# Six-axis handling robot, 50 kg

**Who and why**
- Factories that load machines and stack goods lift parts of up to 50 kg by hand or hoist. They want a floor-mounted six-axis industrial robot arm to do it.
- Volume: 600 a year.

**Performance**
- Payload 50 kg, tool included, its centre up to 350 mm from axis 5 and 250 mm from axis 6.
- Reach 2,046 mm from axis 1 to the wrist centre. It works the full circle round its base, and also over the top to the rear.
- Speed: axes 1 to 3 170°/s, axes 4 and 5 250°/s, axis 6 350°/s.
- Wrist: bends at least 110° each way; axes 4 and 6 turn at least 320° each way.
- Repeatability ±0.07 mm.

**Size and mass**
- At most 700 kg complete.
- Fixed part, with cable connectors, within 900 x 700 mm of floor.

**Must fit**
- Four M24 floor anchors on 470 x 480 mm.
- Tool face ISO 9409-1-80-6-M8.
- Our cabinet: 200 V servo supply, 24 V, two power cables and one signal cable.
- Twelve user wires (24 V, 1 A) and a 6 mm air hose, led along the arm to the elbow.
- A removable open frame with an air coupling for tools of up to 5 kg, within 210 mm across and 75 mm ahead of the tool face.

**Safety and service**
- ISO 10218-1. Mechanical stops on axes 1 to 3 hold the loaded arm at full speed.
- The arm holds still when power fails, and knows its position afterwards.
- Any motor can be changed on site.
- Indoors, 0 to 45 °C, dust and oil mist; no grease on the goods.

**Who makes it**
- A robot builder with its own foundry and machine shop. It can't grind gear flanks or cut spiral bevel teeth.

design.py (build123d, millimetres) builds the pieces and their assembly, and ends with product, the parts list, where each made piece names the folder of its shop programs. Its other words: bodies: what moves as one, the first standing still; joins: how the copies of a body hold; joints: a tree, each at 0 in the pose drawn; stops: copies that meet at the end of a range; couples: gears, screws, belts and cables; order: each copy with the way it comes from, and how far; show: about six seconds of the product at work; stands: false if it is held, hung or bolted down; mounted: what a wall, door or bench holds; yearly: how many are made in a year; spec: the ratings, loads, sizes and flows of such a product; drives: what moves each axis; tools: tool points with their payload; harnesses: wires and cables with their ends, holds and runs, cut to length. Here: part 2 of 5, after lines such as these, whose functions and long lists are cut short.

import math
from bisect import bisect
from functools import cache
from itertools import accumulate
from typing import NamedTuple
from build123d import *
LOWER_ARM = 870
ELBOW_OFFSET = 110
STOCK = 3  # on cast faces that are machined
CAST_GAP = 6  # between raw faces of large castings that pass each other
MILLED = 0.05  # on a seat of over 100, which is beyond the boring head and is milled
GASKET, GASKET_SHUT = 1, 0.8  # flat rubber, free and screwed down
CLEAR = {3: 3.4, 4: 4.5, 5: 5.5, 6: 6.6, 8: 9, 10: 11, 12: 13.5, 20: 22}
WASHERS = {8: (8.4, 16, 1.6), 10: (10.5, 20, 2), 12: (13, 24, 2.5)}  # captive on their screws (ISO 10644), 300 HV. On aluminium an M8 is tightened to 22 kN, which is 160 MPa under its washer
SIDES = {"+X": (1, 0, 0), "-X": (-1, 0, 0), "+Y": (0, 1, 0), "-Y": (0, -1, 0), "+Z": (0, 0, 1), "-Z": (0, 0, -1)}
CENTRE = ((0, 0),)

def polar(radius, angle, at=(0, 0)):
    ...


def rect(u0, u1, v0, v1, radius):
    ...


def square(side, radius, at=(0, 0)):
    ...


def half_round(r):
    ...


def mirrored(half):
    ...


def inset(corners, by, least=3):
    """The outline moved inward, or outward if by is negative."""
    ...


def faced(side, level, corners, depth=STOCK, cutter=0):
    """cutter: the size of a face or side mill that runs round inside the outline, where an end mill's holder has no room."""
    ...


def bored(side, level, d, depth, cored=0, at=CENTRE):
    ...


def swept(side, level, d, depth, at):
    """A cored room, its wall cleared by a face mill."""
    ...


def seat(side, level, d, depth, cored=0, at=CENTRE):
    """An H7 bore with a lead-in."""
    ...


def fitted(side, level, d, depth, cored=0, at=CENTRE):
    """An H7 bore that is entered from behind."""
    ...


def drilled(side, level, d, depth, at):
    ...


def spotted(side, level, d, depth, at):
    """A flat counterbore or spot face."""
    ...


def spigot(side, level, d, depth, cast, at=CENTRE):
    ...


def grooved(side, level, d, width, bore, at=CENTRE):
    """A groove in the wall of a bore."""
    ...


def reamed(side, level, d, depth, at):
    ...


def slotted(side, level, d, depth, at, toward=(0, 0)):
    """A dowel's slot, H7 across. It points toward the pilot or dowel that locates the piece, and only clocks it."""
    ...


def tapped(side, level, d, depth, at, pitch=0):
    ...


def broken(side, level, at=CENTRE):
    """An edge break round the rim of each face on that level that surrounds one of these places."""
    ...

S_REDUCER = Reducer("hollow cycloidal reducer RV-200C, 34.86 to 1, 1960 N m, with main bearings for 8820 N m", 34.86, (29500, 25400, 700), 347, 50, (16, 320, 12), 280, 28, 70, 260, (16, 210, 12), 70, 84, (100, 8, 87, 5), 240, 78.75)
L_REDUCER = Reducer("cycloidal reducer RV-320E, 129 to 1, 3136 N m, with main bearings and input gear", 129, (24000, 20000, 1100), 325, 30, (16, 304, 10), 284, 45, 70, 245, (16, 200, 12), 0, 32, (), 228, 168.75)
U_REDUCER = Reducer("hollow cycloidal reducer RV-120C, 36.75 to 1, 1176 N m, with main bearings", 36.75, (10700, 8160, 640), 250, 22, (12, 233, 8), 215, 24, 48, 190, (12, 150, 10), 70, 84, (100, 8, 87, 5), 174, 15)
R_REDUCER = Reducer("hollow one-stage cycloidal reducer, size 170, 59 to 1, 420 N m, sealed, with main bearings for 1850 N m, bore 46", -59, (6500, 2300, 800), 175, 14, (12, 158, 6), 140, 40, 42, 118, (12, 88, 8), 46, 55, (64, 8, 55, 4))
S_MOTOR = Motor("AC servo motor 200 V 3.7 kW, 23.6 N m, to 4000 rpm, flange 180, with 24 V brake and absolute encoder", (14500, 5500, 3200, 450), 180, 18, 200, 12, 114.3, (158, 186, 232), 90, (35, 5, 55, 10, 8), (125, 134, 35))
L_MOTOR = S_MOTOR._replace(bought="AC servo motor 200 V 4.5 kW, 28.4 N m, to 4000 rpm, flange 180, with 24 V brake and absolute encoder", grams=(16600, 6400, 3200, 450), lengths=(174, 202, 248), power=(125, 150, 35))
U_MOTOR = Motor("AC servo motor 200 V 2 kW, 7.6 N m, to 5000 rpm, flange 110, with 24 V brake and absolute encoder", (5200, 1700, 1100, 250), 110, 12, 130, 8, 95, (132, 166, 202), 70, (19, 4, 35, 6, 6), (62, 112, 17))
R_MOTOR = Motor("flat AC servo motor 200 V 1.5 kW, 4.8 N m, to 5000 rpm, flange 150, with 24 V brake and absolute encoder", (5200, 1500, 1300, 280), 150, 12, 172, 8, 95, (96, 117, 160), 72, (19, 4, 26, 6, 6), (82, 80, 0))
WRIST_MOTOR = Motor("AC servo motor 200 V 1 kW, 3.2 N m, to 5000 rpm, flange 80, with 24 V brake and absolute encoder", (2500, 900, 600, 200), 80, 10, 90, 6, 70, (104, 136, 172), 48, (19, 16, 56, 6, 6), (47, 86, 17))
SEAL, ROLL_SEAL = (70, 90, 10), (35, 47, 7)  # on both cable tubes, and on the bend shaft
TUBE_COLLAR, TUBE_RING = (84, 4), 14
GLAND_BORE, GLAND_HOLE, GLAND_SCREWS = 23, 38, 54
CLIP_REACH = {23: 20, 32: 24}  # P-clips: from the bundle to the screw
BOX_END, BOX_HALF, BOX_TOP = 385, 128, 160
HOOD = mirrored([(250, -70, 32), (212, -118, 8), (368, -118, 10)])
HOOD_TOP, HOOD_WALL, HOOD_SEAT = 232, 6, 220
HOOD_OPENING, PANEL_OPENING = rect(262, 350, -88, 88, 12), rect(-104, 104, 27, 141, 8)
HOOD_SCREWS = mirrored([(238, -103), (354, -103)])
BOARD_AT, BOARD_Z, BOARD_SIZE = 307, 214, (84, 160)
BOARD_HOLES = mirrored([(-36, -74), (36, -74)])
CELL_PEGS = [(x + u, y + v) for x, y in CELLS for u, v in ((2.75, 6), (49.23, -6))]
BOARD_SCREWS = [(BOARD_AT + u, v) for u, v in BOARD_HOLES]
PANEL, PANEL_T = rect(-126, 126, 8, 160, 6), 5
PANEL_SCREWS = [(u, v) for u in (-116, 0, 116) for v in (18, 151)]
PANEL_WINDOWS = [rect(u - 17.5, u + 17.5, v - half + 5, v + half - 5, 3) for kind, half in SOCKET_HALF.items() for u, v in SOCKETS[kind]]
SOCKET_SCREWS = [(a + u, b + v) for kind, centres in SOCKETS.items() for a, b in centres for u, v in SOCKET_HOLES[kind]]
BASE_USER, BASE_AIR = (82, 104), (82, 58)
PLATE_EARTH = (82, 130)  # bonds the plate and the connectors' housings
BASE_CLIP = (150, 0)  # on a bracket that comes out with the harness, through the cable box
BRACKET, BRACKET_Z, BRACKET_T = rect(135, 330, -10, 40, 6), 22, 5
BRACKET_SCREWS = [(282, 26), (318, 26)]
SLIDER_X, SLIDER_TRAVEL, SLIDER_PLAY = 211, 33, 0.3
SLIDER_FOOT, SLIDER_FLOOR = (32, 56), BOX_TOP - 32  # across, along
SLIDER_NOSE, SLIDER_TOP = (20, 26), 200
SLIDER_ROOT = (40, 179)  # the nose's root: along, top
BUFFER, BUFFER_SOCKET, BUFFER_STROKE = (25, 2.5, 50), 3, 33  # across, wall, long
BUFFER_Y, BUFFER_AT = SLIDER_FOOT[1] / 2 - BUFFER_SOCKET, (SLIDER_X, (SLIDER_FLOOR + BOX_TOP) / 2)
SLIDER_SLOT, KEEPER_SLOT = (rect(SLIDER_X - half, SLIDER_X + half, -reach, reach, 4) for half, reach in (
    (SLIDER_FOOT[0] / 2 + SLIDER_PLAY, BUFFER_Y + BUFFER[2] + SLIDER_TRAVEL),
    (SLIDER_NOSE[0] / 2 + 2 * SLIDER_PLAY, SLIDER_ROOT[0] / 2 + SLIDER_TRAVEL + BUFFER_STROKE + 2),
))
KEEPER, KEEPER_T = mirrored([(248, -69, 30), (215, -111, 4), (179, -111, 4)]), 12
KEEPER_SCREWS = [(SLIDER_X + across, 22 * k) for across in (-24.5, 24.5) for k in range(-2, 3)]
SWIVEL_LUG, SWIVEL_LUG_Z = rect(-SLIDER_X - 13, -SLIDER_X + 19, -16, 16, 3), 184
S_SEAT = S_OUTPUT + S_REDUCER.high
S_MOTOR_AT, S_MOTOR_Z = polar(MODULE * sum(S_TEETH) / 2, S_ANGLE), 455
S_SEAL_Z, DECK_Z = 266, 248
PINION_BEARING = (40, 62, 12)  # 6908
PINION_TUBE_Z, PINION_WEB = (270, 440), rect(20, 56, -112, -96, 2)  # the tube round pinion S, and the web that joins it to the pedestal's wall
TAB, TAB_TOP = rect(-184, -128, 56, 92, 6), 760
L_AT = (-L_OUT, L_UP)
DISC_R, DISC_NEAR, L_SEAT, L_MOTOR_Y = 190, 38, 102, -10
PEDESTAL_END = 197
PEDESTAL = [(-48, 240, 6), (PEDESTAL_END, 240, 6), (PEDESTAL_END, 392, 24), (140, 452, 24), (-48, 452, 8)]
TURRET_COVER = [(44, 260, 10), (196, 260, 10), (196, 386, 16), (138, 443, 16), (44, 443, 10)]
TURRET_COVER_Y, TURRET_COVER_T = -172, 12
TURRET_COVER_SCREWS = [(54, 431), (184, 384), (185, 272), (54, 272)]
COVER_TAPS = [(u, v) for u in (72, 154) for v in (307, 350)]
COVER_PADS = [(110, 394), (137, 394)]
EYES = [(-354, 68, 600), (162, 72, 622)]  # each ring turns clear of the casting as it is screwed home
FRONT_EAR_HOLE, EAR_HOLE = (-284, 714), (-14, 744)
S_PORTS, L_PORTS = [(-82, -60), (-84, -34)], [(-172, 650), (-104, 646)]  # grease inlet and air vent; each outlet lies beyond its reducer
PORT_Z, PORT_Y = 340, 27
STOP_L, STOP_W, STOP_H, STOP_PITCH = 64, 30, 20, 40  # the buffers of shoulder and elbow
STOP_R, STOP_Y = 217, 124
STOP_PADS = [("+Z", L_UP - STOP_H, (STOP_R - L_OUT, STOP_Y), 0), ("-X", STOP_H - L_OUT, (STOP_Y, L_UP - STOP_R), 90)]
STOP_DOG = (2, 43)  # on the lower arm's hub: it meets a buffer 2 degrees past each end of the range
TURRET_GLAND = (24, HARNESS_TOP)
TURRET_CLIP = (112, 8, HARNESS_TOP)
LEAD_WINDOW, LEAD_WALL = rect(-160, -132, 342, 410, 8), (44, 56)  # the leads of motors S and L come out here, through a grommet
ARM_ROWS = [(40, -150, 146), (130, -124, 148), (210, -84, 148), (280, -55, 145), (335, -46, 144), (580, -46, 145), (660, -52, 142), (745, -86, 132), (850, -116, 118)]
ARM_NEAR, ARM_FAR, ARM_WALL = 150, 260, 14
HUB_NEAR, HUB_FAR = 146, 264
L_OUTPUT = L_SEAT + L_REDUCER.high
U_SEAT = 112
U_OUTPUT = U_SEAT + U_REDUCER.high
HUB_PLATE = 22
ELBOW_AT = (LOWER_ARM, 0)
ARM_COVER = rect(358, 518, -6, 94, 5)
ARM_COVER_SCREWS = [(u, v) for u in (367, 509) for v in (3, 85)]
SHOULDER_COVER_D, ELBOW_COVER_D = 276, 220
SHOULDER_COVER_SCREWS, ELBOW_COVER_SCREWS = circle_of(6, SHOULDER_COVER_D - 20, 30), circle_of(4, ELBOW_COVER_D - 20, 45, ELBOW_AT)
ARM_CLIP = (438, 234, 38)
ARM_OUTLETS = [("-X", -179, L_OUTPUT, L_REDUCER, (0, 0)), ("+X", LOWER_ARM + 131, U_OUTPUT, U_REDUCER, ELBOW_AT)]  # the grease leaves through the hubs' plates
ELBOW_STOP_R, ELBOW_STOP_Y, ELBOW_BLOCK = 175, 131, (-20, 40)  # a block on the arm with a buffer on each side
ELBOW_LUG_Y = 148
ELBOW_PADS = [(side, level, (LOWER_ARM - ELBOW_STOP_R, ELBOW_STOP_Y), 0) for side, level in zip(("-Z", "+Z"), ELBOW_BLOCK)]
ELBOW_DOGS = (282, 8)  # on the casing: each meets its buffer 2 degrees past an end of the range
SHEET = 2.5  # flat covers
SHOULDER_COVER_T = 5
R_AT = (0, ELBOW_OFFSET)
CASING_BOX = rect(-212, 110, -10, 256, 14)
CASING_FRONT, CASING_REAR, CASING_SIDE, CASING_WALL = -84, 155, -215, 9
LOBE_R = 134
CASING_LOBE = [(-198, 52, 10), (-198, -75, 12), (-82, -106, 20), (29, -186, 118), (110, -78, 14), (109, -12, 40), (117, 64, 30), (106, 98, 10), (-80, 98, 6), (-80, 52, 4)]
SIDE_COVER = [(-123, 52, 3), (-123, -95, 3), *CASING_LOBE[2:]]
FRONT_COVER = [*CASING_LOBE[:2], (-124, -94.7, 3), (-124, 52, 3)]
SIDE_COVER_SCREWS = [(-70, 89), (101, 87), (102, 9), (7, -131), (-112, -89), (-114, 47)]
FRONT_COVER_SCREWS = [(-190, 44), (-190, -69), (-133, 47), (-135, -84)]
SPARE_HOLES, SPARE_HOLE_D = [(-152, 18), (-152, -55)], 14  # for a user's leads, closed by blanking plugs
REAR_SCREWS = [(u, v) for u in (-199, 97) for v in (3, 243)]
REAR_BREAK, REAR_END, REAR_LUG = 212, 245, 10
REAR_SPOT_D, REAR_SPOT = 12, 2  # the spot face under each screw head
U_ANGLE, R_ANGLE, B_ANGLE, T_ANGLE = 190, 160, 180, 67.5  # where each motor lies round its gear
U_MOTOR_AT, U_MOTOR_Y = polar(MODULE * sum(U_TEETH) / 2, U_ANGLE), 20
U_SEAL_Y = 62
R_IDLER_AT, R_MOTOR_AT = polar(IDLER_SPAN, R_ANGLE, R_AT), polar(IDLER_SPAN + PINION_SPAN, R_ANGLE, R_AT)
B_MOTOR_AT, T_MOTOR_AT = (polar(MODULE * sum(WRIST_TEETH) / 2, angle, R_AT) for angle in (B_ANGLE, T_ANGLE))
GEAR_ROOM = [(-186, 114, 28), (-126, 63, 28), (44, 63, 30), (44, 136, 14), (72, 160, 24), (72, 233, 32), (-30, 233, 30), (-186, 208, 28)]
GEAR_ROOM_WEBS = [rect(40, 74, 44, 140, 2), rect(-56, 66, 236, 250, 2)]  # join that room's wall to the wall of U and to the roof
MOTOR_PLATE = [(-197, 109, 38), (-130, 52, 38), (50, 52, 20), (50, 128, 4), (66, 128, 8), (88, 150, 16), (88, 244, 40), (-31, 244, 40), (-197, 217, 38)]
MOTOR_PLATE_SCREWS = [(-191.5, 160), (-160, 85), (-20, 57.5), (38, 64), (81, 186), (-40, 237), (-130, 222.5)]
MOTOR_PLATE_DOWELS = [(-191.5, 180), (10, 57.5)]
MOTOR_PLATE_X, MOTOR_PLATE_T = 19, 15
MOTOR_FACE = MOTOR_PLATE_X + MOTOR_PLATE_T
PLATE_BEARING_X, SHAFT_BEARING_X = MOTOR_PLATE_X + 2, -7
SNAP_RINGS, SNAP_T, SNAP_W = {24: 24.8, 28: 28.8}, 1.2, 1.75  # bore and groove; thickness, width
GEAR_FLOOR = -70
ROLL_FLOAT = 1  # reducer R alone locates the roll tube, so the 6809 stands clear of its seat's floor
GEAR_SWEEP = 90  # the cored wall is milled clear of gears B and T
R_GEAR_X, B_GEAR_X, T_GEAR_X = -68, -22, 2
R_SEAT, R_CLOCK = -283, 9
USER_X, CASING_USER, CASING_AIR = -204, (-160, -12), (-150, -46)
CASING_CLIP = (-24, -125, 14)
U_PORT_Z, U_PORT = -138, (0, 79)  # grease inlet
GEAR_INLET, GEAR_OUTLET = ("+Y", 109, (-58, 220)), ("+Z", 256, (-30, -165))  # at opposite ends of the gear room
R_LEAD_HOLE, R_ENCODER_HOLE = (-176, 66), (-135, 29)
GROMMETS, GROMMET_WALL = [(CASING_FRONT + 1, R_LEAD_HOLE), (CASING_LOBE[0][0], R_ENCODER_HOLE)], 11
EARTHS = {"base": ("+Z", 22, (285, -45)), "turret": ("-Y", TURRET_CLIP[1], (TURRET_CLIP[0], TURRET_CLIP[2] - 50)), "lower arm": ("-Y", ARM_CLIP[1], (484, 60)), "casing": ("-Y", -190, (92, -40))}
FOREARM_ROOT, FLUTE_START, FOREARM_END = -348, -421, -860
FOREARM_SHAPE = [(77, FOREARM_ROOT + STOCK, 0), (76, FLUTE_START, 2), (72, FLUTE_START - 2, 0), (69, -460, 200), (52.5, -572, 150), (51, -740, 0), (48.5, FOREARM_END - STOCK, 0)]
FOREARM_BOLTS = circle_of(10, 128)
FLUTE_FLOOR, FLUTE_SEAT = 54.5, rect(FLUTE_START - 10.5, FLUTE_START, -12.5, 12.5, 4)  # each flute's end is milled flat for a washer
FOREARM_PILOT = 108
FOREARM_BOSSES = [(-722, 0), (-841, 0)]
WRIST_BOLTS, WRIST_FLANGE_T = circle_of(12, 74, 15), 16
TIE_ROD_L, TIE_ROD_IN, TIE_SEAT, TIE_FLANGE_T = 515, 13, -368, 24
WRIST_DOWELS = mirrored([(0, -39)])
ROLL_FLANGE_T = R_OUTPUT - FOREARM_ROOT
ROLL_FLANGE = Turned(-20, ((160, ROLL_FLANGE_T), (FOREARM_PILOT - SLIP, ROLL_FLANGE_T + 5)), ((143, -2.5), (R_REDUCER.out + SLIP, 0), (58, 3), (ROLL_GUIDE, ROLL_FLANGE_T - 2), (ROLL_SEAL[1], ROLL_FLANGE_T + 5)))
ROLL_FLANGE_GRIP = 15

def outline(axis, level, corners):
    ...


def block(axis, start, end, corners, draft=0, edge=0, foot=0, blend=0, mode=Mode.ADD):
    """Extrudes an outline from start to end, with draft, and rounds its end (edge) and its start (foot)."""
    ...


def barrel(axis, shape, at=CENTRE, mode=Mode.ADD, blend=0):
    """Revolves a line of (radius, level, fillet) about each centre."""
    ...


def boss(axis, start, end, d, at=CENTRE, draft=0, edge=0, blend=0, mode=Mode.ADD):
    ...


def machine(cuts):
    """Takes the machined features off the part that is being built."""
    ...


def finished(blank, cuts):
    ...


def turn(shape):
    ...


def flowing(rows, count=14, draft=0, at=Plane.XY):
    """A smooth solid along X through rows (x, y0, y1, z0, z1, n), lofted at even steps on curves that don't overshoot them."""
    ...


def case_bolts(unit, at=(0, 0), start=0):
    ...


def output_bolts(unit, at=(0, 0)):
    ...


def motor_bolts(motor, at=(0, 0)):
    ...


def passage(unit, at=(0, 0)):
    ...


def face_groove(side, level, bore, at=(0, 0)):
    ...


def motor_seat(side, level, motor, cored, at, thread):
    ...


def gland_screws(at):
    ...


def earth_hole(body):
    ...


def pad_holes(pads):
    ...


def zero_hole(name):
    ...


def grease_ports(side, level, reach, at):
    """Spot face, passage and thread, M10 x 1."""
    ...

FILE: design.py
SLIDER_CUTS = [
    faced("-Z", SLIDER_FLOOR, square(200, 40, (SLIDER_X, 0)), 1),
    faced("+Z", SLIDER_TOP, square(200, 40, (SLIDER_X, 0)), 1),
    *(faced("+Z", floor, corners, top - floor) for way in (-1, 1) for top, floor, corners in (
        (SLIDER_TOP, BOX_TOP - SLIDER_PLAY, rect(SLIDER_X + way * SLIDER_NOSE[0] / 2, SLIDER_X + way * 36, -42, 42, 10)),
        (SLIDER_TOP, SLIDER_ROOT[1], rect(SLIDER_X - 24, SLIDER_X + 24, way * SLIDER_NOSE[1] / 2, way * 40, 10)),
        (SLIDER_ROOT[1], BOX_TOP - SLIDER_PLAY, rect(SLIDER_X - 24, SLIDER_X + 24, way * SLIDER_ROOT[0] / 2, way * 46, 10)),
    )),
    *(bored(side, SLIDER_FOOT[1] / 2 * sum(SIDES[side]), BUFFER[0] + 0.2, BUFFER_SOCKET, 0, [BUFFER_AT]) for side in ("-Y", "+Y")),
]


def slider_blank():
    with BuildPart() as bar:
        with Locations((SLIDER_X, 0, (SLIDER_FLOOR + SLIDER_TOP) / 2)):
            Box(*SLIDER_FOOT, SLIDER_TOP - SLIDER_FLOOR + 2)
    return bar.part


def make_stop_slider():
    return finished(slider_blank(), SLIDER_CUTS)


def make_swivel_buffer():
    d, wall, length = BUFFER
    with BuildPart() as tube:
        with BuildSketch():
            Circle(d / 2)
            Circle(d / 2 - wall, mode=Mode.SUBTRACT)
        extrude(amount=length)
    return tube.part


KEEPER_CUTS = [drilled("+Z", BOX_TOP + KEEPER_T, CLEAR[8], KEEPER_T + 1, KEEPER_SCREWS)]


def make_stop_keeper():
    with BuildPart() as keeper:
        block("Z", BOX_TOP, BOX_TOP + KEEPER_T, KEEPER)
        block("Z", BOX_TOP, BOX_TOP + KEEPER_T, KEEPER_SLOT, mode=Mode.SUBTRACT)
        machine(KEEPER_CUTS)
    return keeper.part


BRACKET_CUTS = [tapped("+Z", BRACKET_Z + BRACKET_T, 6, BRACKET_T + 2, [(BASE_CLIP[0], CLIP_REACH[32])])]


def make_clamp_bracket():
    with BuildPart() as bracket:
        block("Z", BRACKET_Z, BRACKET_Z + BRACKET_T, BRACKET)
        boss("Z", BRACKET_Z, BRACKET_Z + BRACKET_T, CLEAR[6], BRACKET_SCREWS, mode=Mode.SUBTRACT)
        machine(BRACKET_CUTS)
    return bracket.part


@cache
def hood_casting():
    with BuildPart() as room:
        block("Z", BOX_TOP - STOCK, HOOD_TOP - HOOD_WALL, inset(HOOD, HOOD_WALL, 6), draft=1.5, edge=3)
        for u, v in HOOD_SCREWS:
            block("Z", BOX_TOP - STOCK, HOOD_TOP, square(40, 9, (u + math.copysign(11, u - BOARD_AT), v + math.copysign(11, v))), draft=-4, mode=Mode.SUBTRACT)  # thickening toward its riser
        boss("Z", HOOD_TOP, BOARD_Z - STOCK, 9, BOARD_SCREWS, draft=5, mode=Mode.SUBTRACT)
    with BuildPart() as hood:
        block("Z", BOX_TOP - STOCK, HOOD_TOP, HOOD, draft=1.5, edge=4)
        block("Z", HOOD_TOP, HOOD_TOP - 1.5, rect(315, 350, -36, 36, 4), draft=10, mode=Mode.SUBTRACT)
        add(room.part, mode=Mode.SUBTRACT)
    return hood.part


HOOD_CUTS = [
    faced("-Z", BOX_TOP, rect(140, 440, -190, 190, 40)),
    spotted("-Z", BOARD_Z - STOCK, 12, STOCK, BOARD_SCREWS),
    tapped("-Z", BOARD_Z, 3, 8, BOARD_SCREWS),
    spotted("+Z", HOOD_TOP, 11, HOOD_TOP - HOOD_SEAT, HOOD_SCREWS),
    drilled("+Z", HOOD_SEAT, CLEAR[6], 62, HOOD_SCREWS),
]


def make_base_hood():
    return finished(hood_casting(), HOOD_CUTS)


PANEL_CUTS = [
    tapped("+X", BOX_END + PANEL_T, 4, PANEL_T + 2, SOCKET_SCREWS),
    tapped("+X", BOX_END + PANEL_T, 20, PANEL_T + 3, [BASE_USER], 1.5),
    tapped("+X", BOX_END + PANEL_T, 14, PANEL_T + 2, [BASE_AIR], 1),
    tapped("+X", BOX_END + PANEL_T, 5, PANEL_T + 2, [PLATE_EARTH]),
]


def make_connector_plate():
    with BuildPart() as plate:
        block("X", BOX_END, BOX_END + PANEL_T, PANEL)
        for window in PANEL_WINDOWS:
            block("X", BOX_END, BOX_END + PANEL_T, window, mode=Mode.SUBTRACT)
        boss("X", BOX_END, BOX_END + PANEL_T, CLEAR[6], PANEL_SCREWS, mode=Mode.SUBTRACT)
        machine(PANEL_CUTS)
    return plate.part


def gasket(axis, level, corners, opening, screws, hole=CLEAR[6]):
    with BuildPart() as sheet:
        block(axis, level, level + GASKET, corners)
        block(axis, level, level + GASKET, opening, mode=Mode.SUBTRACT)
        boss(axis, level, level + GASKET, hole, screws, mode=Mode.SUBTRACT)
    return sheet.part


def make_hood_gasket():
    return gasket("Z", BOX_TOP, HOOD, HOOD_OPENING, HOOD_SCREWS)


def make_plate_gasket():
    return gasket("X", BOX_END, PANEL, PANEL_OPENING, PANEL_SCREWS)


def make_battery_board():
    with BuildPart() as board:
        with BuildSketch():
            Rectangle(*BOARD_SIZE)
            with Locations(*BOARD_HOLES):
                Circle(1.6, mode=Mode.SUBTRACT)
            with Locations(*CELL_PEGS):
                Circle(1.32, mode=Mode.SUBTRACT)
        extrude(amount=1.6)
    return board.part


# ---------------------------------------------------------------- turret

@cache
def turret_casting():
    far, (front_eye, rear_eye) = L_SEAT - 2, EYES
    with BuildPart() as room:  # for the harness
        block("Y", -109, far - 13, [(-36, 281, 6), (184, 281, 8), (184, 386, 14), (142, 428, 14), (-36, 428, 8)], edge=5, foot=5)
        block("Y", -100, -180, [(66, 283, 8), (172, 283, 8), (172, 376, 12), (128, 426, 12), (66, 426, 8)])
        block("Y", -100, -160, [(56, 285, 8), (182, 285, 8), (182, 382, 12), (136, 424, 12), (56, 424, 8)], edge=5)
        block("X", 30, 70, LEAD_WINDOW)
        block("Z", 283, 322, [(-98, -78, 6), (-98, -100, 20), (-70, -138, 20), (20, -138, 8), (20, -78, 6)])
        block("Z", 283, 322, rect(-98, -20, -16, 80, 8))
        block("Z", 284, 321, rect(-70, -24, -90, 0, 4))
        block("Z", 290, 244, [(104, -80, 8), (150, -100, 10), (192, -10, 170), (160, 78, 10), (108, 72, 8), (133, -4, 125)], edge=6)
        boss("Z", *PINION_TUBE_Z, 82, [S_MOTOR_AT], mode=Mode.SUBTRACT)
        block("Z", *PINION_TUBE_Z, PINION_WEB, mode=Mode.SUBTRACT)
        block("Y", far, TURRET_CLIP[1], rect(TURRET_CLIP[0] - 14, TURRET_CLIP[0] + 14, TURRET_CLIP[2] - 62, TURRET_CLIP[2] + 12, 8), draft=2, mode=Mode.SUBTRACT)
    with BuildPart() as turret:
        # shoulder disc, its ears and tab
        barrel("Y", [(126, DISC_NEAR - 9, 2), (130, DISC_NEAR - 5, 2), (158, DISC_NEAR - 5, 2), (163, DISC_NEAR, 2), (DISC_R, DISC_NEAR, 8), (DISC_R, far - 1, 4), (168, far - 1, 0), (166, L_SEAT + STOCK, 0)], [L_AT])
        block("Y", 72, 94, [(-299, 620, 3), (-299, 730, 10), (-262, 730, 30), (-200, 690, 3)], edge=2, foot=2, blend=4)
        block("Y", 72, 94, [(-120, 700, 3), (-10, 772, 24), (48, 690, 20), (30, 590, 3)], edge=2, foot=2, blend=4)
        block("Z", 715, TAB_TOP, TAB, draft=2, edge=3, blend=6)
        block("Y", DISC_NEAR, L_MOTOR_Y + 1, square(184, 16, L_AT), edge=3, blend=6)
        block("Y", 0, L_MOTOR_Y - STOCK, square(162, 10, L_AT))
        # upright, pedestal and deck
        block("Y", DISC_NEAR + 6, far - 4, [(-166, 240, 3), (140, 240, 3), (140, 622, 8), (-100, 622, 3), (-215, 380, 3), (-166, 320, 60)], edge=2.5, foot=2.5, blend=3)
        block("Y", -122, far, PEDESTAL, edge=5, foot=5)
        block("Y", -110, TURRET_COVER_Y - STOCK, TURRET_COVER, blend=6)
        block("Z", 430, S_MOTOR_Z - 2, square(178, 14, S_MOTOR_AT), foot=4)
        block("Z", 445, S_MOTOR_Z + STOCK, square(158, 8, S_MOTOR_AT))
        block("Z", 238, PORT_Z - 5, [(-114, 92, 10), (-114, -108, 30), (-80, -154, 30), (60, -154, 10), (60, 92, 10)], draft=1.5, edge=5)
        barrel("Z", [(173, S_SEAT - STOCK, 0), (173.5, 212, 5), (195, 222, 5), (195, DECK_Z, 6), (128, DECK_Z, 5), (122, 280, 8)], blend=3)
        block("Z", 204, 238, mirrored([(-140, -104, 6), (-208, -96, 22), (-244, 0, 180)]), edge=4, foot=4, blend=3)  # swivel dog
        block("Z", 210, SWIVEL_LUG_Z, SWIVEL_LUG, edge=2, blend=3)
        boss("Z", DECK_Z - 4, 268, 16, [(-106, -124), (-176, 20)], draft=3, edge=3)
        boss("Y", -148, -160, 18, [(22, 270)], draft=3, edge=3)
        # lifting bosses and pads
        barrel("Z", [(35, 545, 6), (24, front_eye[2] + STOCK, 0)], [front_eye[:2]])
        block("X", front_eye[0], front_eye[0] + 45, rect(front_eye[1] - 18, front_eye[1] + 18, 550, front_eye[2] - 3, 6))
        barrel("Z", [(6, 540, 0), (24, 578, 20), (24, rear_eye[2] + STOCK, 0)], [rear_eye[:2]], blend=6)
        block("Y", 56, 88, [(130, 515, 3), (166, 575, 3), (166, 616, 3), (130, 616, 3)])
        boss("Z", 320, PORT_Z, 17, S_PORTS, draft=2, blend=2)
        boss("Y", DISC_NEAR, PORT_Y, 17, L_PORTS, draft=2, blend=2)
        boss("Y", far - 6, L_SEAT + STOCK, 72, [TURRET_GLAND])
        boss("Y", -115, -125, 52, [(-16, 368)], draft=10, edge=1.5)
        block("X", PEDESTAL_END - 5, PEDESTAL_END + STOCK, rect(76, 94, 280, 380, 2))  # gate pad
        (_, rear_z, (rear_x, _), _), (_, low_x, (_, low_z), _) = STOP_PADS
        for lug in (rect(rear_x - 34, rear_x + 36, rear_z - 44, rear_z, 4), rect(low_x, low_x + 44, low_z - 36, low_z + 34, 4)):
            block("Y", far - 10, STOP_Y + 17, lug, edge=3)
        # cored rooms
        add(room.part, mode=Mode.SUBTRACT)
        barrel("Z", [(137, S_SEAT - 10, 0), (137, 229, 0), (113, 229, 0), (113, S_SEAL_Z - STOCK, 5), (38, S_SEAL_Z - STOCK, 0), (38, 300, 10)], mode=Mode.SUBTRACT)
        barrel("Z", [(28, 250, 0), (28, 287, 0), (33.5, 292, 0), (33.5, 470, 0)], [S_MOTOR_AT], Mode.SUBTRACT)
        barrel("Y", [(40, -20, 0), (40, 8, 4), (72, 14, 6), (76, 52, 5), (132, 52, 3), (132, 58, 0), (139, 58, 0), (139, 110, 0)], [L_AT], Mode.SUBTRACT)
        boss("Y", 70, 110, GLAND_HOLE, [TURRET_GLAND], mode=Mode.SUBTRACT)
    return turret.part


TURRET_CUTS = [
    bored("-Z", S_SEAT - STOCK, 352, STOCK, 274),
    seat("-Z", S_SEAT, S_REDUCER.body, S_REDUCER.depth + 2, 226),
    bored("-Z", S_SEAL_Z - STOCK, 104, STOCK, 76),
    seat("-Z", S_SEAL_Z, SEAL[1], SEAL[2], 76),
    fitted("-Z", 257, PINION_BEARING[1], 34, 56, [S_MOTOR_AT]),
    tapped("-Z", S_SEAT, 12, 23, case_bolts(S_REDUCER)),
    faced("+Z", S_MOTOR_Z, square(160, 8, S_MOTOR_AT)),
    *motor_seat("+Z", S_MOTOR_Z, S_MOTOR, 67, S_MOTOR_AT, 33),
    *(spotted("+Z", z + STOCK, 40, STOCK, [(x, y)]) for x, y, z in EYES),
    *(tapped("+Z", z, 16, 31, [(x, y)]) for x, y, z in EYES),
    faced("-Y", TURRET_COVER_Y, rect(36, 204, 254, 451, 11)),
    faced("-Y", L_MOTOR_Y, square(164, 10, L_AT)),
    *motor_seat("-Y", L_MOTOR_Y, L_MOTOR, 80, L_AT, 21),
    tapped("-Y", TURRET_COVER_Y, 6, 14, TURRET_COVER_SCREWS),
    bored("+Y", L_SEAT + STOCK, 338, STOCK, 278, [L_AT]),
    seat("+Y", L_SEAT, L_REDUCER.body, L_REDUCER.depth - 1, 278, [L_AT]),
    bored("+Y", L_SEAT - L_REDUCER.depth + 1, L_REDUCER.body, STOCK, 264, [L_AT]),
    bored("+Y", L_SEAT + STOCK, 76, STOCK, GLAND_HOLE, [TURRET_GLAND]),
    faced("+Y", 75, rect(PEDESTAL_END, PEDESTAL_END + 21, 272, 388, 8), 20),
    tapped("+Y", L_SEAT, 10, 24, case_bolts(L_REDUCER, L_AT)),
    tapped("+Y", L_SEAT, 5, 9, gland_screws(TURRET_GLAND)),
    broken("-Z", S_SEAT),
    broken("-Y", TURRET_COVER_Y, TURRET_COVER_SCREWS),
    broken("+Y", L_SEAT, [TURRET_GLAND]),
]
TURRET_HOLES = [
    drilled("-Y", 72, 11, 23, [EAR_HOLE]),
    zero_hole("turret ear"),
    zero_hole("swivel dog"),
    *grease_ports("+Z", PORT_Z, 81, S_PORTS)[1:],
    *grease_ports("-Y", PORT_Y, 27, L_PORTS)[1:],
    tapped("-Y", TURRET_CLIP[1], 6, 13, [(TURRET_CLIP[0], TURRET_CLIP[2] - CLIP_REACH[23])]),
    *pad_holes(STOP_PADS),
    earth_hole("turret"),
]


def make_turret():
    return finished(turret_casting(), TURRET_CUTS + TURRET_HOLES)


@cache
def turret_cover_casting():
    face = TURRET_COVER_Y - TURRET_COVER_T
    with BuildPart() as cover:
        block("Y", TURRET_COVER_Y + STOCK, face, TURRET_COVER, draft=3, edge=3)
        for (u, low), (_, high) in (COVER_TAPS[:2], COVER_TAPS[2:]):
            block("Y", face + 1, face - 5, rect(u - 18, u + 18, low - 18, high + 18, 17), draft=12, blend=4)
        boss("Y", face + 1, face - 1.5, 21, COVER_PADS, draft=15, edge=1)
    return cover.part


TURRET_COVER_CUTS = [
    faced("+Y", TURRET_COVER_Y, rect(-30, 270, 190, 510, 40)),
    spotted("-Y", TURRET_COVER_Y - 18, 28, 12, TURRET_COVER_SCREWS),
    drilled("-Y", TURRET_COVER_Y - 6, CLEAR[6], 7, TURRET_COVER_SCREWS),
    tapped("-Y", TURRET_COVER_Y - TURRET_COVER_T - 5, 8, 11, COVER_TAPS),
]


def make_turret_cover():
    return finished(turret_cover_casting(), TURRET_COVER_CUTS)


def make_turret_gasket():
    return gasket("Y", TURRET_COVER_Y - GASKET, TURRET_COVER, inset(TURRET_COVER, 20), TURRET_COVER_SCREWS)


# ---------------------------------------------------------------- lower arm

def arm_beam(wall=0):
    return flowing([(x, low + wall, high - wall, wall - ARM_FAR, -ARM_NEAR - wall, 6) for x, low, high in ARM_ROWS], 20, 2, Plane.XZ)


@cache
def lower_arm_casting():
    shoulder_floor, elbow_floor = L_OUTPUT + HUB_PLATE, U_OUTPUT + HUB_PLATE
    with BuildPart() as room:
        add(arm_beam(ARM_WALL))
        boss("Y", 100, shoulder_floor + 2, 364, edge=12, mode=Mode.SUBTRACT)
        boss("Y", 100, elbow_floor + 2, 232, [ELBOW_AT], edge=6, mode=Mode.SUBTRACT)
        barrel("Y", [(148, shoulder_floor - 1, 8), (144, HUB_FAR - 14, 8), (118, HUB_FAR - 14, 0), (118, HUB_FAR + 10, 0)])
        barrel("Y", [(110, elbow_floor - 1, 8), (108, HUB_FAR - 14, 8), (90, HUB_FAR - 14, 0), (90, HUB_FAR + 10, 0)], [ELBOW_AT])
        boss("Y", 150, shoulder_floor + STOCK, 222, mode=Mode.SUBTRACT)
        boss("Y", 150, elbow_floor + STOCK, 170, [ELBOW_AT], mode=Mode.SUBTRACT)
        boss("Y", shoulder_floor + 8, shoulder_floor - 6, 170, draft=10)
        boss("Y", 130, 200, 65, [ELBOW_AT])
        block("Y", 130, 180, inset(ARM_COVER, 17, 10))
        block("Y", ARM_FAR, ARM_CLIP[1] - STOCK, rect(ARM_CLIP[0] - 14, ARM_CLIP[0] + 55, ARM_CLIP[2] - 10, ARM_CLIP[2] + 29, 8), draft=3, mode=Mode.SUBTRACT)
    with BuildPart() as arm:
        add(arm_beam())
        barrel("Y", [(177, L_SEAT + 6, 2), (179, 160, 40), (160, HUB_FAR - 1, 14), (141, HUB_FAR - 1, 0), (140, HUB_FAR + STOCK, 0)], blend=6)
        barrel("Y", [(128, HUB_NEAR, 6), (126, HUB_FAR - 1, 10), (113, HUB_FAR - 1, 0), (112, HUB_FAR + STOCK, 0)], [ELBOW_AT], blend=6)
        block("Y", ARM_NEAR + 10, HUB_NEAR - STOCK, inset(ARM_COVER, -4), draft=5, blend=4)
        block("Y", 215, ELBOW_LUG_Y, [(626, 4, 8), (626, -44, 8), (660, -48, 14), (686, -77, 10), (748, -88, 10), (748, 4, 8)], edge=4, foot=4, blend=6)  # elbow lug
        block("Z", -41, 7, [(510, 160, 0), (632, 143, 5), (632, 172, 0), (510, 172, 0)], edge=3, foot=3)  # rib, running out from the lug
        block("Y", 165, ELBOW_STOP_Y - STOP_W / 2, rect(LOWER_ARM - ELBOW_STOP_R - 35, LOWER_ARM - ELBOW_STOP_R + 35, *ELBOW_BLOCK, 3), edge=1)
        for side, level, face, unit, _ in ARM_OUTLETS:
            boss("X", level - 12 * sum(SIDES[side]), level, 22, [(face + HUB_PLATE / 2, passage(unit)[1])], draft=3, edge=1)
        start, end = STOP_DOG
        block("Y", STOP_Y - 15, 165, [(*polar(165, start), 0), (*polar(STOP_R + 33, start), 3), (*polar(STOP_R + 48, (start + end) / 2), 200), (*polar(STOP_R + 33, end), 3), (*polar(165, end), 0)], edge=1, foot=1)
        add(room.part, mode=Mode.SUBTRACT)
        barrel("Y", [(168, 100, 0), (167, 147, 3), (148, 147, 3), (146, L_OUTPUT - STOCK, 0)], mode=Mode.SUBTRACT)
        barrel("Y", [(113, 140, 0), (111, U_OUTPUT - STOCK, 0)], [ELBOW_AT], Mode.SUBTRACT)
    return arm.part


LOWER_ARM_CUTS = [
    bored("+Y", HUB_FAR + STOCK, 286, STOCK, 236),
    bored("+Y", HUB_FAR + STOCK, 230, STOCK, 180, [ELBOW_AT]),
    bored("+Y", L_OUTPUT + HUB_PLATE + STOCK, 224, STOCK, 170),
    bored("+Y", U_OUTPUT + HUB_PLATE + STOCK, 172, STOCK, 65, [ELBOW_AT]),
    tapped("+Y", HUB_FAR, 6, 16, SHOULDER_COVER_SCREWS + ELBOW_COVER_SCREWS),
    seat("-Y", L_OUTPUT - STOCK, L_REDUCER.out, STOCK),
    seat("-Y", U_OUTPUT - STOCK, U_REDUCER.out, STOCK, 65, [ELBOW_AT]),
    seat("-Y", U_OUTPUT, *TUBE_COLLAR, 65, [ELBOW_AT]),
    face_groove("-Y", L_OUTPUT, L_REDUCER.ring),
    face_groove("-Y", U_OUTPUT, U_REDUCER.ring, ELBOW_AT),
    faced("-Y", HUB_NEAR, inset(ARM_COVER, -14)),
    faced("-Y", ARM_CLIP[1], rect(ARM_CLIP[0] - 24, ARM_CLIP[0] + 59, ARM_CLIP[2] - 14, ARM_CLIP[2] + 31, 10)),
    tapped("-Y", HUB_NEAR, 5, 11, ARM_COVER_SCREWS),
    tapped("-Y", ARM_CLIP[1], 6, 13, [(ARM_CLIP[0], ARM_CLIP[2] + CLIP_REACH[23])]),
    earth_hole("lower arm"),
    broken("+Y", HUB_FAR, [*CENTRE, ELBOW_AT]),
    broken("-Y", HUB_NEAR, ARM_COVER_SCREWS),
]
LOWER_ARM_HOLES = [
    drilled("-Y", L_OUTPUT, CLEAR[12], HUB_PLATE + 4, output_bolts(L_REDUCER)),
    drilled("-Y", U_OUTPUT, CLEAR[10], HUB_PLATE + 4, output_bolts(U_REDUCER, ELBOW_AT)),
    *pad_holes(ELBOW_PADS),
    zero_hole("shoulder dog"),
    zero_hole("elbow hub"),
]
for side, level, face, unit, centre in ARM_OUTLETS:
    u, v = passage(unit, centre)
    LOWER_ARM_HOLES += [*grease_ports(side, level, abs(level - u) + 3, [(face + HUB_PLATE / 2, v)])[1:], drilled("-Y", face, 8, HUB_PLATE / 2, [(u, v)])]


def make_lower_arm():
    return finished(lower_arm_casting(), LOWER_ARM_CUTS + LOWER_ARM_HOLES)


def flat_cover(level, corners, screws, spare=()):
    with BuildPart() as cover:
        block("Y", level, level - SHEET, corners)
        boss("Y", level, level - SHEET, CLEAR[5], screws, mode=Mode.SUBTRACT)
        if spare:
            boss("Y", level, level - SHEET, SPARE_HOLE_D, spare, mode=Mode.SUBTRACT)
    return cover.part


def make_arm_cover():
    return flat_cover(HUB_NEAR, ARM_COVER, ARM_COVER_SCREWS)


def make_arm_gasket():
    return gasket("Y", HUB_NEAR - GASKET, ARM_COVER, inset(ARM_COVER, 17, 10), ARM_COVER_SCREWS, CLEAR[5])


SHOULDER_COVER_CUTS = [tapped("+Y", HUB_FAR + SHOULDER_COVER_T, 5, SHOULDER_COVER_T + 2, gland_screws((0, 0))[:1])]
SHOULDER_COVER = [*half_round(GLAND_HOLE / 2), *half_round(SHOULDER_COVER_D / 2)[::-1]]
SHOULDER_COVER_HOLES = [(u, v) for u, v in SHOULDER_COVER_SCREWS if v > 0]


def make_shoulder_cover():  # one of two like halves, which close round the laid harness
    with BuildPart() as cover:
        block("Y", HUB_FAR, HUB_FAR + SHOULDER_COVER_T, SHOULDER_COVER)
        boss("Y", HUB_FAR, HUB_FAR + SHOULDER_COVER_T, CLEAR[6], SHOULDER_COVER_HOLES, mode=Mode.SUBTRACT)
        machine(SHOULDER_COVER_CUTS)
    return cover.part


def make_shoulder_gasket():  # in two like halves, as the cover
    with BuildPart() as sheet:
        block("Y", HUB_FAR, HUB_FAR + GASKET, [*half_round(118), *half_round(SHOULDER_COVER_D / 2)[::-1]])
        boss("Y", HUB_FAR, HUB_FAR + GASKET, CLEAR[6], SHOULDER_COVER_HOLES, mode=Mode.SUBTRACT)
    return sheet.part


def make_elbow_gasket():
    return gasket("Y", HUB_FAR, square(ELBOW_COVER_D, ELBOW_COVER_D / 2, ELBOW_AT), square(180, 90, ELBOW_AT), ELBOW_COVER_SCREWS)


def make_elbow_cover():
    with BuildPart() as cover:
        with BuildSketch(Plane.XZ.offset(-HUB_FAR)):
            with Locations(ELBOW_AT):
                Circle(ELBOW_COVER_D / 2)
            with Locations(*ELBOW_COVER_SCREWS):
                Circle(CLEAR[6] / 2, mode=Mode.SUBTRACT)
        extrude(amount=-SHEET)
    return cover.part

# ---------------------------------------------------------------- casing

@cache
def casing_casting():
    inside, near = CASING_FRONT + 12, CASING_SIDE + STOCK
    with BuildPart() as room:  # for motors U, B and T and the harness
        block("X", MOTOR_PLATE_X - 1, CASING_REAR + 10, inset(CASING_BOX, CASING_WALL, 8))
        block("Y", CASING_SIDE - 10, U_SEAL_Y - 10, inset(CASING_LOBE, CASING_WALL))
        block("X", inside, 40, rect(-203, 40, -1, 92, 6))
        for wall in (inset(MOTOR_PLATE, -1), *GEAR_ROOM_WEBS):
            block("X", inside - 5, MOTOR_PLATE_X + STOCK, wall, mode=Mode.SUBTRACT)
        boss("Y", U_SEAL_Y - 10, 120, U_REDUCER.flange + 2, mode=Mode.SUBTRACT)
        boss("Y", U_SEAL_Y - 14, 120, 102, mode=Mode.SUBTRACT)
        block("Y", U_MOTOR_Y + 1, 60, rect(-200, -43, -130, 60, 6), mode=Mode.SUBTRACT)
        block("Y", U_MOTOR_Y - STOCK, 60, square(108, 10, U_MOTOR_AT), mode=Mode.SUBTRACT)
        boss("X", -195, GROMMETS[1][0] + GROMMET_WALL, 30, [R_ENCODER_HOLE], mode=Mode.SUBTRACT)
        block("X", CASING_CLIP[0] - 12, CASING_CLIP[0], rect(CASING_CLIP[1] - 13, CASING_CLIP[1] + 13, CASING_CLIP[2] - 4, 60, 4), mode=Mode.SUBTRACT)
        for u, v in REAR_SCREWS:
            block("X", CASING_REAR - 24, CASING_REAR + 20, square(34, 8, (u + math.copysign(9, u), v + math.copysign(9, v - ELBOW_OFFSET))), mode=Mode.SUBTRACT)
        boss("Y", CASING_SIDE - 20, CASING_SIDE + 16, 13, SIDE_COVER_SCREWS + FRONT_COVER_SCREWS, mode=Mode.SUBTRACT)
        _, level, (u, v) = EARTHS["casing"]
        block("Y", level, level + 18, rect(u - 7, u + 20, v - 7, v + 7, 6), mode=Mode.SUBTRACT)
    with BuildPart() as casing:
        block("X", CASING_FRONT + 1, CASING_REAR + STOCK, CASING_BOX, foot=4)
        block("Y", CASING_SIDE - STOCK, 68, CASING_LOBE, edge=3)
        barrel("Y", [(LOBE_R + 2, U_SEAL_Y - 16, 4), (LOBE_R, U_SEAT - 1, 3), (128, U_SEAT - 1, 0), (127, U_SEAT + STOCK, 0)])
        block("Y", -56, 78, [(-70, 20, 12), (-70, 251, 12), (-252, 251, 56), (-252, 20, 12)], edge=10, foot=10)  # nose
        barrel("X", [(77, -237, 3), (79, -250, 0), (94, -250, 4), (92, R_SEAT - STOCK, 0)], [R_AT])
        block("X", CASING_FRONT + 5, CASING_FRONT - STOCK, square(138, 9, R_MOTOR_AT))
        block("X", -190, USER_X - STOCK, rect(-176, -124, -62, 10, 10), blend=5)
        block("Y", -85, -96, rect(-278, -254, ELBOW_OFFSET - 27, ELBOW_OFFSET + 27, 4), edge=1.5)
        boss("Z", 10 - LOBE_R, U_PORT_Z, 17, [U_PORT], draft=5)
        for angle, level, way in zip(ELBOW_DOGS, ELBOW_BLOCK, (-1, 1)):
            dog = rect(-ELBOW_STOP_R - 34, -ELBOW_STOP_R + 34, level + way * STOP_H, level + way * (STOP_H + 30), 4)
            block("Y", 70, ELBOW_LUG_Y - CAST_GAP, [(*polar(v, angle + 90, polar(u, angle)), r) for u, v, r in dog], edge=2)
        for u in (-59, 99):  # pads for a user's equipment
            block("Y", near + 2, near - 6, rect(u, u + 38, 210, 232, 5), draft=8, edge=1.5, blend=3)
        add(room.part, mode=Mode.SUBTRACT)
        # gear rooms
        block("X", MOTOR_PLATE_X + 10, inside, GEAR_ROOM, mode=Mode.SUBTRACT)
        boss("X", inside - 2, GEAR_FLOOR + STOCK, 61, [R_AT])
        boss("X", inside - 2, GEAR_FLOOR + STOCK, 22, [R_IDLER_AT])
        block("X", -228, CASING_FRONT, rect(-46, 44, 62, 200, 12), mode=Mode.SUBTRACT)
        block("X", -205, CASING_FRONT - 2, rect(-45, 67, 142, 240, 10), mode=Mode.SUBTRACT)
        barrel("X", [(26, -60, 0), (26, -100, 0), (40, -100, 0), (40, -245, 0), (67, -245, 0), (67, -290, 0)], [R_AT], Mode.SUBTRACT)
        barrel("Y", [(38, 40, 0), (38, U_SEAL_Y + STOCK, 0), (89, U_SEAL_Y + STOCK, 0), (91, U_SEAL_Y - 1, 0), (100, U_SEAL_Y - 1, 4), (102, 120, 0)], mode=Mode.SUBTRACT)
        barrel("Y", [(38, 10, 0), (38, 48, 5), (25, 48, 0), (25, 86, 0)], [U_MOTOR_AT], Mode.SUBTRACT)
        boss("X", -90, -60, 88, [R_MOTOR_AT], mode=Mode.SUBTRACT)
        boss("X", -210, -180, 22, [R_ENCODER_HOLE], mode=Mode.SUBTRACT)
        boss("X", -90, -60, 22, [R_LEAD_HOLE], mode=Mode.SUBTRACT)
    return casing.part


CASING_CUTS = [
    faced("-Y", CASING_SIDE, rect(-260, 190, -200, 170, 40)),
    faced("-Y", U_MOTOR_Y, square(112, 32, U_MOTOR_AT), cutter=63),
    spotted("-Y", U_MOTOR_Y - STOCK, 28, STOCK, motor_bolts(U_MOTOR, U_MOTOR_AT)),
    seat("-Y", U_MOTOR_Y, U_MOTOR.pilot, 4, 76, [U_MOTOR_AT]),
    tapped("-Y", U_MOTOR_Y, 8, 17, motor_bolts(U_MOTOR, U_MOTOR_AT)),
    tapped("-Y", CASING_SIDE, 5, 11, SIDE_COVER_SCREWS + FRONT_COVER_SCREWS),
    bored("+Y", U_SEAT + STOCK, 258, STOCK, 202),
    seat("+Y", U_SEAT, U_REDUCER.body, U_REDUCER.depth + 2, 200),
    bored("+Y", U_SEAL_Y + STOCK, 186, STOCK, 76),
    seat("+Y", U_SEAL_Y, SEAL[1], SEAL[2], 76),
    tapped("+Y", U_SEAT, 8, 21, case_bolts(U_REDUCER, start=U_ANGLE)),
    *grease_ports(*GEAR_INLET[:2], 50, GEAR_INLET[2:]),
    faced("+X", CASING_REAR, rect(-280, 180, -80, 330, 40)),
    faced("+X", MOTOR_PLATE_X, [(-199, 48, 32), (-20, 48, 32), (51.5, 20, 32), (51.5, 246, 32), (-40, 246, 32), (-199, 222, 32)], cutter=63),
    faced("+X", MOTOR_PLATE_X, rect(-20, 99, 126, 246, 34), cutter=63),
    swept("+X", MOTOR_PLATE_X, GEAR_SWEEP, MOTOR_PLATE_X - B_GEAR_X + 4, [R_AT]),
    fitted("+X", GEAR_FLOOR - 2, R_MOTOR.pilot, 16, 88, [R_MOTOR_AT]),
    bored("+X", GEAR_FLOOR + STOCK, 62, STOCK, 52, [R_AT]),
    seat("+X", GEAR_FLOOR, 58, 7 + ROLL_FLOAT, 52, [R_AT]),
    spotted("+X", GEAR_FLOOR + STOCK, 24, STOCK, [R_IDLER_AT]),
    reamed("+X", GEAR_FLOOR, 10, 18, [R_IDLER_AT]),
    tapped("+X", CASING_REAR, 6, 15, REAR_SCREWS),
    bored("-X", R_SEAT - STOCK, 190, STOCK, 134, [R_AT]),
    spigot("-X", R_SEAT, 183, 2, 190, [R_AT]),  # trims and chamfers the nose's rim
    seat("-X", R_SEAT, R_REDUCER.body + MILLED, R_REDUCER.depth - 2, 134, [R_AT]),
    bored("-X", R_SEAT + R_REDUCER.depth - 2, R_REDUCER.body + MILLED, STOCK, 80, [R_AT]),
    tapped("-X", R_SEAT, 6, 14, case_bolts(R_REDUCER, R_AT, R_CLOCK)),
    faced("-X", CASING_FRONT, rect(-215, -59, 53, 360, 63), cutter=125),
    faced("-X", USER_X, rect(-188, -112, -74, 22, 11)),
    tapped("-X", USER_X, 20, 18, [CASING_USER], 1.5),
    tapped("-X", USER_X, 14, 18, [CASING_AIR], 1),
    broken("-Y", CASING_SIDE),
    broken("+Y", U_SEAT),
    broken("+X", CASING_REAR, [R_AT]),
    broken("-X", USER_X, [CASING_USER]),
]
CASING_HOLES = [
    reamed("+X", MOTOR_PLATE_X, 5, 8, MOTOR_PLATE_DOWELS),
    tapped("+X", MOTOR_PLATE_X, 5, 12, MOTOR_PLATE_SCREWS),
    tapped("+X", CASING_CLIP[0], 6, 15, [(CASING_CLIP[1], CASING_CLIP[2] + CLIP_REACH[23])]),
    drilled("-X", R_SEAT, 8.5, 48, motor_bolts(R_MOTOR, R_MOTOR_AT)[3:]),  # for the tap and the driver
    tapped("-X", CASING_FRONT, 8, 16, motor_bolts(R_MOTOR, R_MOTOR_AT)),
    earth_hole("casing"),
    *grease_ports("-Z", U_PORT_Z, 40, [U_PORT])[1:],
    *grease_ports(*GEAR_OUTLET[:2], 50, GEAR_OUTLET[2:])[1:],
    zero_hole("casing nose"),
    zero_hole("casing barrel"),
]


def make_casing():
    return finished(casing_casting(), CASING_CUTS + CASING_HOLES)


def make_side_cover():
    return flat_cover(CASING_SIDE, SIDE_COVER, SIDE_COVER_SCREWS)


def make_front_cover():
    return flat_cover(CASING_SIDE, FRONT_COVER, FRONT_COVER_SCREWS, SPARE_HOLES)


def make_cover_gasket():  # one sheet behind both covers and their seam
    with BuildPart() as sheet:
        block("Y", CASING_SIDE, CASING_SIDE - GASKET, CASING_LOBE)
        boss("Y", CASING_SIDE, CASING_SIDE - GASKET, CLEAR[5], SIDE_COVER_SCREWS + FRONT_COVER_SCREWS, mode=Mode.SUBTRACT)
        boss("Y", CASING_SIDE, CASING_SIDE - GASKET, SPARE_HOLE_D, SPARE_HOLES, mode=Mode.SUBTRACT)
    return sheet.part


@cache
def rear_cover_casting():
    def dome(wall):
        with BuildPart(mode=Mode.PRIVATE) as lump:
            rows = ((CASING_REAR - STOCK, wall, 14), (REAR_BREAK - wall / 2, wall + 2, 20), (REAR_END - wall, wall / 2 + 44, 24))
            loft([outline("X", x, inset(CASING_BOX, by, radius)) for x, by, radius in rows], ruled=True)
            fillet([e for e in lump.edges() if e.bounding_box().size.X < 0.1 and e.center().X > CASING_REAR], 14 - wall)
            for u, v in REAR_SCREWS:  # a scallop over each screw
                at = (u + math.copysign(18, u), v + math.copysign(18, v - ELBOW_OFFSET))
                block("X", REAR_END + 5, CASING_REAR + REAR_LUG - 3 * wall, square(62 + 2 * wall, 12 + wall, at), draft=1.5, mode=Mode.SUBTRACT)
        return lump.part

    with BuildPart() as cover:
        add(dome(0))
        add(dome(5), mode=Mode.SUBTRACT)
    return cover.part


REAR_COVER_CUTS = [
    faced("-X", CASING_REAR, rect(-280, 180, -80, 330, 40)),
    drilled("-X", CASING_REAR, CLEAR[6], REAR_LUG + 1, REAR_SCREWS),
    spotted("+X", CASING_REAR + REAR_LUG, REAR_SPOT_D, REAR_SPOT, REAR_SCREWS),
]


def make_rear_cover():
    return finished(rear_cover_casting(), REAR_COVER_CUTS)


def make_rear_gasket():  # its opening is a cross, which leaves a tab round each screw
    with BuildPart() as sheet:
        add(gasket("X", CASING_REAR, CASING_BOX, rect(-204, 102, 11, 235, 3), REAR_SCREWS))
        block("X", CASING_REAR, CASING_REAR + GASKET, rect(-191, 89, -2, 248, 3), mode=Mode.SUBTRACT)
    return sheet.part


MOTOR_PLATE_CUTS = [
    seat("+X", MOTOR_FACE, WRIST_MOTOR.pilot, MOTOR_PLATE_T + 0.5, WRIST_MOTOR.pilot - 5, [B_MOTOR_AT, T_MOTOR_AT]),
    bored("+X", MOTOR_FACE, 25, MOTOR_PLATE_T + 0.5, 0, [R_AT]),
    seat("+X", MOTOR_FACE, 28, MOTOR_FACE - PLATE_BEARING_X, 25, [R_AT]),
    grooved("+X", PLATE_BEARING_X + 7 + SNAP_T + 0.1, SNAP_RINGS[28], SNAP_T + 0.1, 28, [R_AT]),
    drilled("+X", MOTOR_FACE, CLEAR[5], MOTOR_PLATE_T + 1, MOTOR_PLATE_SCREWS),
    reamed("+X", MOTOR_FACE, 5, MOTOR_PLATE_T + 1, MOTOR_PLATE_DOWELS[1:]),
    slotted("+X", MOTOR_FACE, 5, MOTOR_PLATE_T + 0.5, *MOTOR_PLATE_DOWELS),
    tapped("+X", MOTOR_FACE, 6, MOTOR_PLATE_T + 2, motor_bolts(WRIST_MOTOR, B_MOTOR_AT) + motor_bolts(WRIST_MOTOR, T_MOTOR_AT)),
]


def motor_plate_blank():
    with BuildPart() as plate:
        block("X", MOTOR_PLATE_X, MOTOR_FACE, MOTOR_PLATE)
        boss("X", MOTOR_PLATE_X, MOTOR_FACE, WRIST_MOTOR.pilot - 5, [B_MOTOR_AT, T_MOTOR_AT], mode=Mode.SUBTRACT)
    return plate.part


def make_motor_plate():
    return finished(motor_plate_blank(), MOTOR_PLATE_CUTS)


# ---------------------------------------------------------------- forearm and wrist

ROLL_FLANGE_CUTS = [
    spotted("+Z", ROLL_FLANGE_T + 5, WASHERS[8][1] + 1, ROLL_FLANGE_T + 5 - ROLL_FLANGE_GRIP, output_bolts(R_REDUCER)),
    drilled("+Z", ROLL_FLANGE_GRIP, CLEAR[8], ROLL_FLANGE_GRIP + 1, output_bolts(R_REDUCER)),
    tapped("+Z", ROLL_FLANGE_T, 8, 20, FOREARM_BOLTS),
]
ROLL_FLANGE_HOLES = [zero_hole("roll flange")]


def make_roll_flange():
    with BuildPart() as flange:
        turn(ROLL_FLANGE)
        machine(ROLL_FLANGE_CUTS + ROLL_FLANGE_HOLES)
    return flange.part


FOREARM_CORE = [
    (45, FOREARM_ROOT + 40, 0), (45, TIE_SEAT + STOCK, 0), (27, TIE_SEAT + STOCK, 0), (27, TIE_SEAT - TIE_FLANGE_T, 2), (44, TIE_SEAT - TIE_FLANGE_T, 3),
    (44, -560, 0), (42.5, FOREARM_END + WRIST_FLANGE_T, 2), (25, FOREARM_END + WRIST_FLANGE_T, 0), (25, FOREARM_END - 40, 0),
]


@cache
def forearm_casting():
    flute = Solid.extrude(outline("X", FLUTE_START - STOCK, mirrored([(FLUTE_FLOOR, -8.5, 8), (90, -12, 0)])), (-170, 0, 0))
    with BuildPart() as arm:
        barrel("X", FOREARM_SHAPE)
        add([flute.rotate(Axis.X, math.degrees(math.atan2(v, u))) for u, v in FOREARM_BOLTS], mode=Mode.SUBTRACT)
        boss("Z", 44, 60, 24, FOREARM_BOSSES, draft=6, edge=3, blend=6)
        barrel("X", FOREARM_CORE, mode=Mode.SUBTRACT)
    return arm.part


FOREARM_CUTS = [
    faced("+X", FOREARM_ROOT, square(290, 40)),
    seat("+X", FOREARM_ROOT, FOREARM_PILOT + MILLED, 6, 90),
    bored("+X", FOREARM_ROOT - 6, 96, FOREARM_ROOT - 6 - TIE_SEAT, 54),
    drilled("+X", TIE_SEAT, CLEAR[6], TIE_FLANGE_T + 1, WRIST_BOLTS),
    drilled("+X", FOREARM_ROOT, CLEAR[8], 74, FOREARM_BOLTS),
    faced("-X", FOREARM_END, square(230, 40)),
    bored("-X", FOREARM_END, 64, 4, 50),
    seat("-X", FOREARM_END + 4, 56, WRIST_FLANGE_T - 3, 50),
    drilled("-X", FOREARM_END, CLEAR[6], WRIST_FLANGE_T + 1, WRIST_BOLTS),
    reamed("-X", FOREARM_END, 5, 8.5, WRIST_DOWELS[1:]),
    slotted("-X", FOREARM_END, 5, 9, *WRIST_DOWELS),
    tapped("+Z", 60, 6, 9, FOREARM_BOSSES),
]
FLUTE_CUTS = [faced(side, (FLUTE_FLOOR + 0.5) * sum(SIDES[side]), FLUTE_SEAT, 22) for side in ("+Y", "-Y")]
FLUTE_TURNS = range(0, 180, 360 // len(FOREARM_BOLTS))


def make_forearm():
    with BuildPart() as arm:
        add(forearm_casting())
        machine(FOREARM_CUTS)
        with Locations(*(Rot(angle, 0, 0) for angle in FLUTE_TURNS)):
            machine(FLUTE_CUTS)
    return arm.part
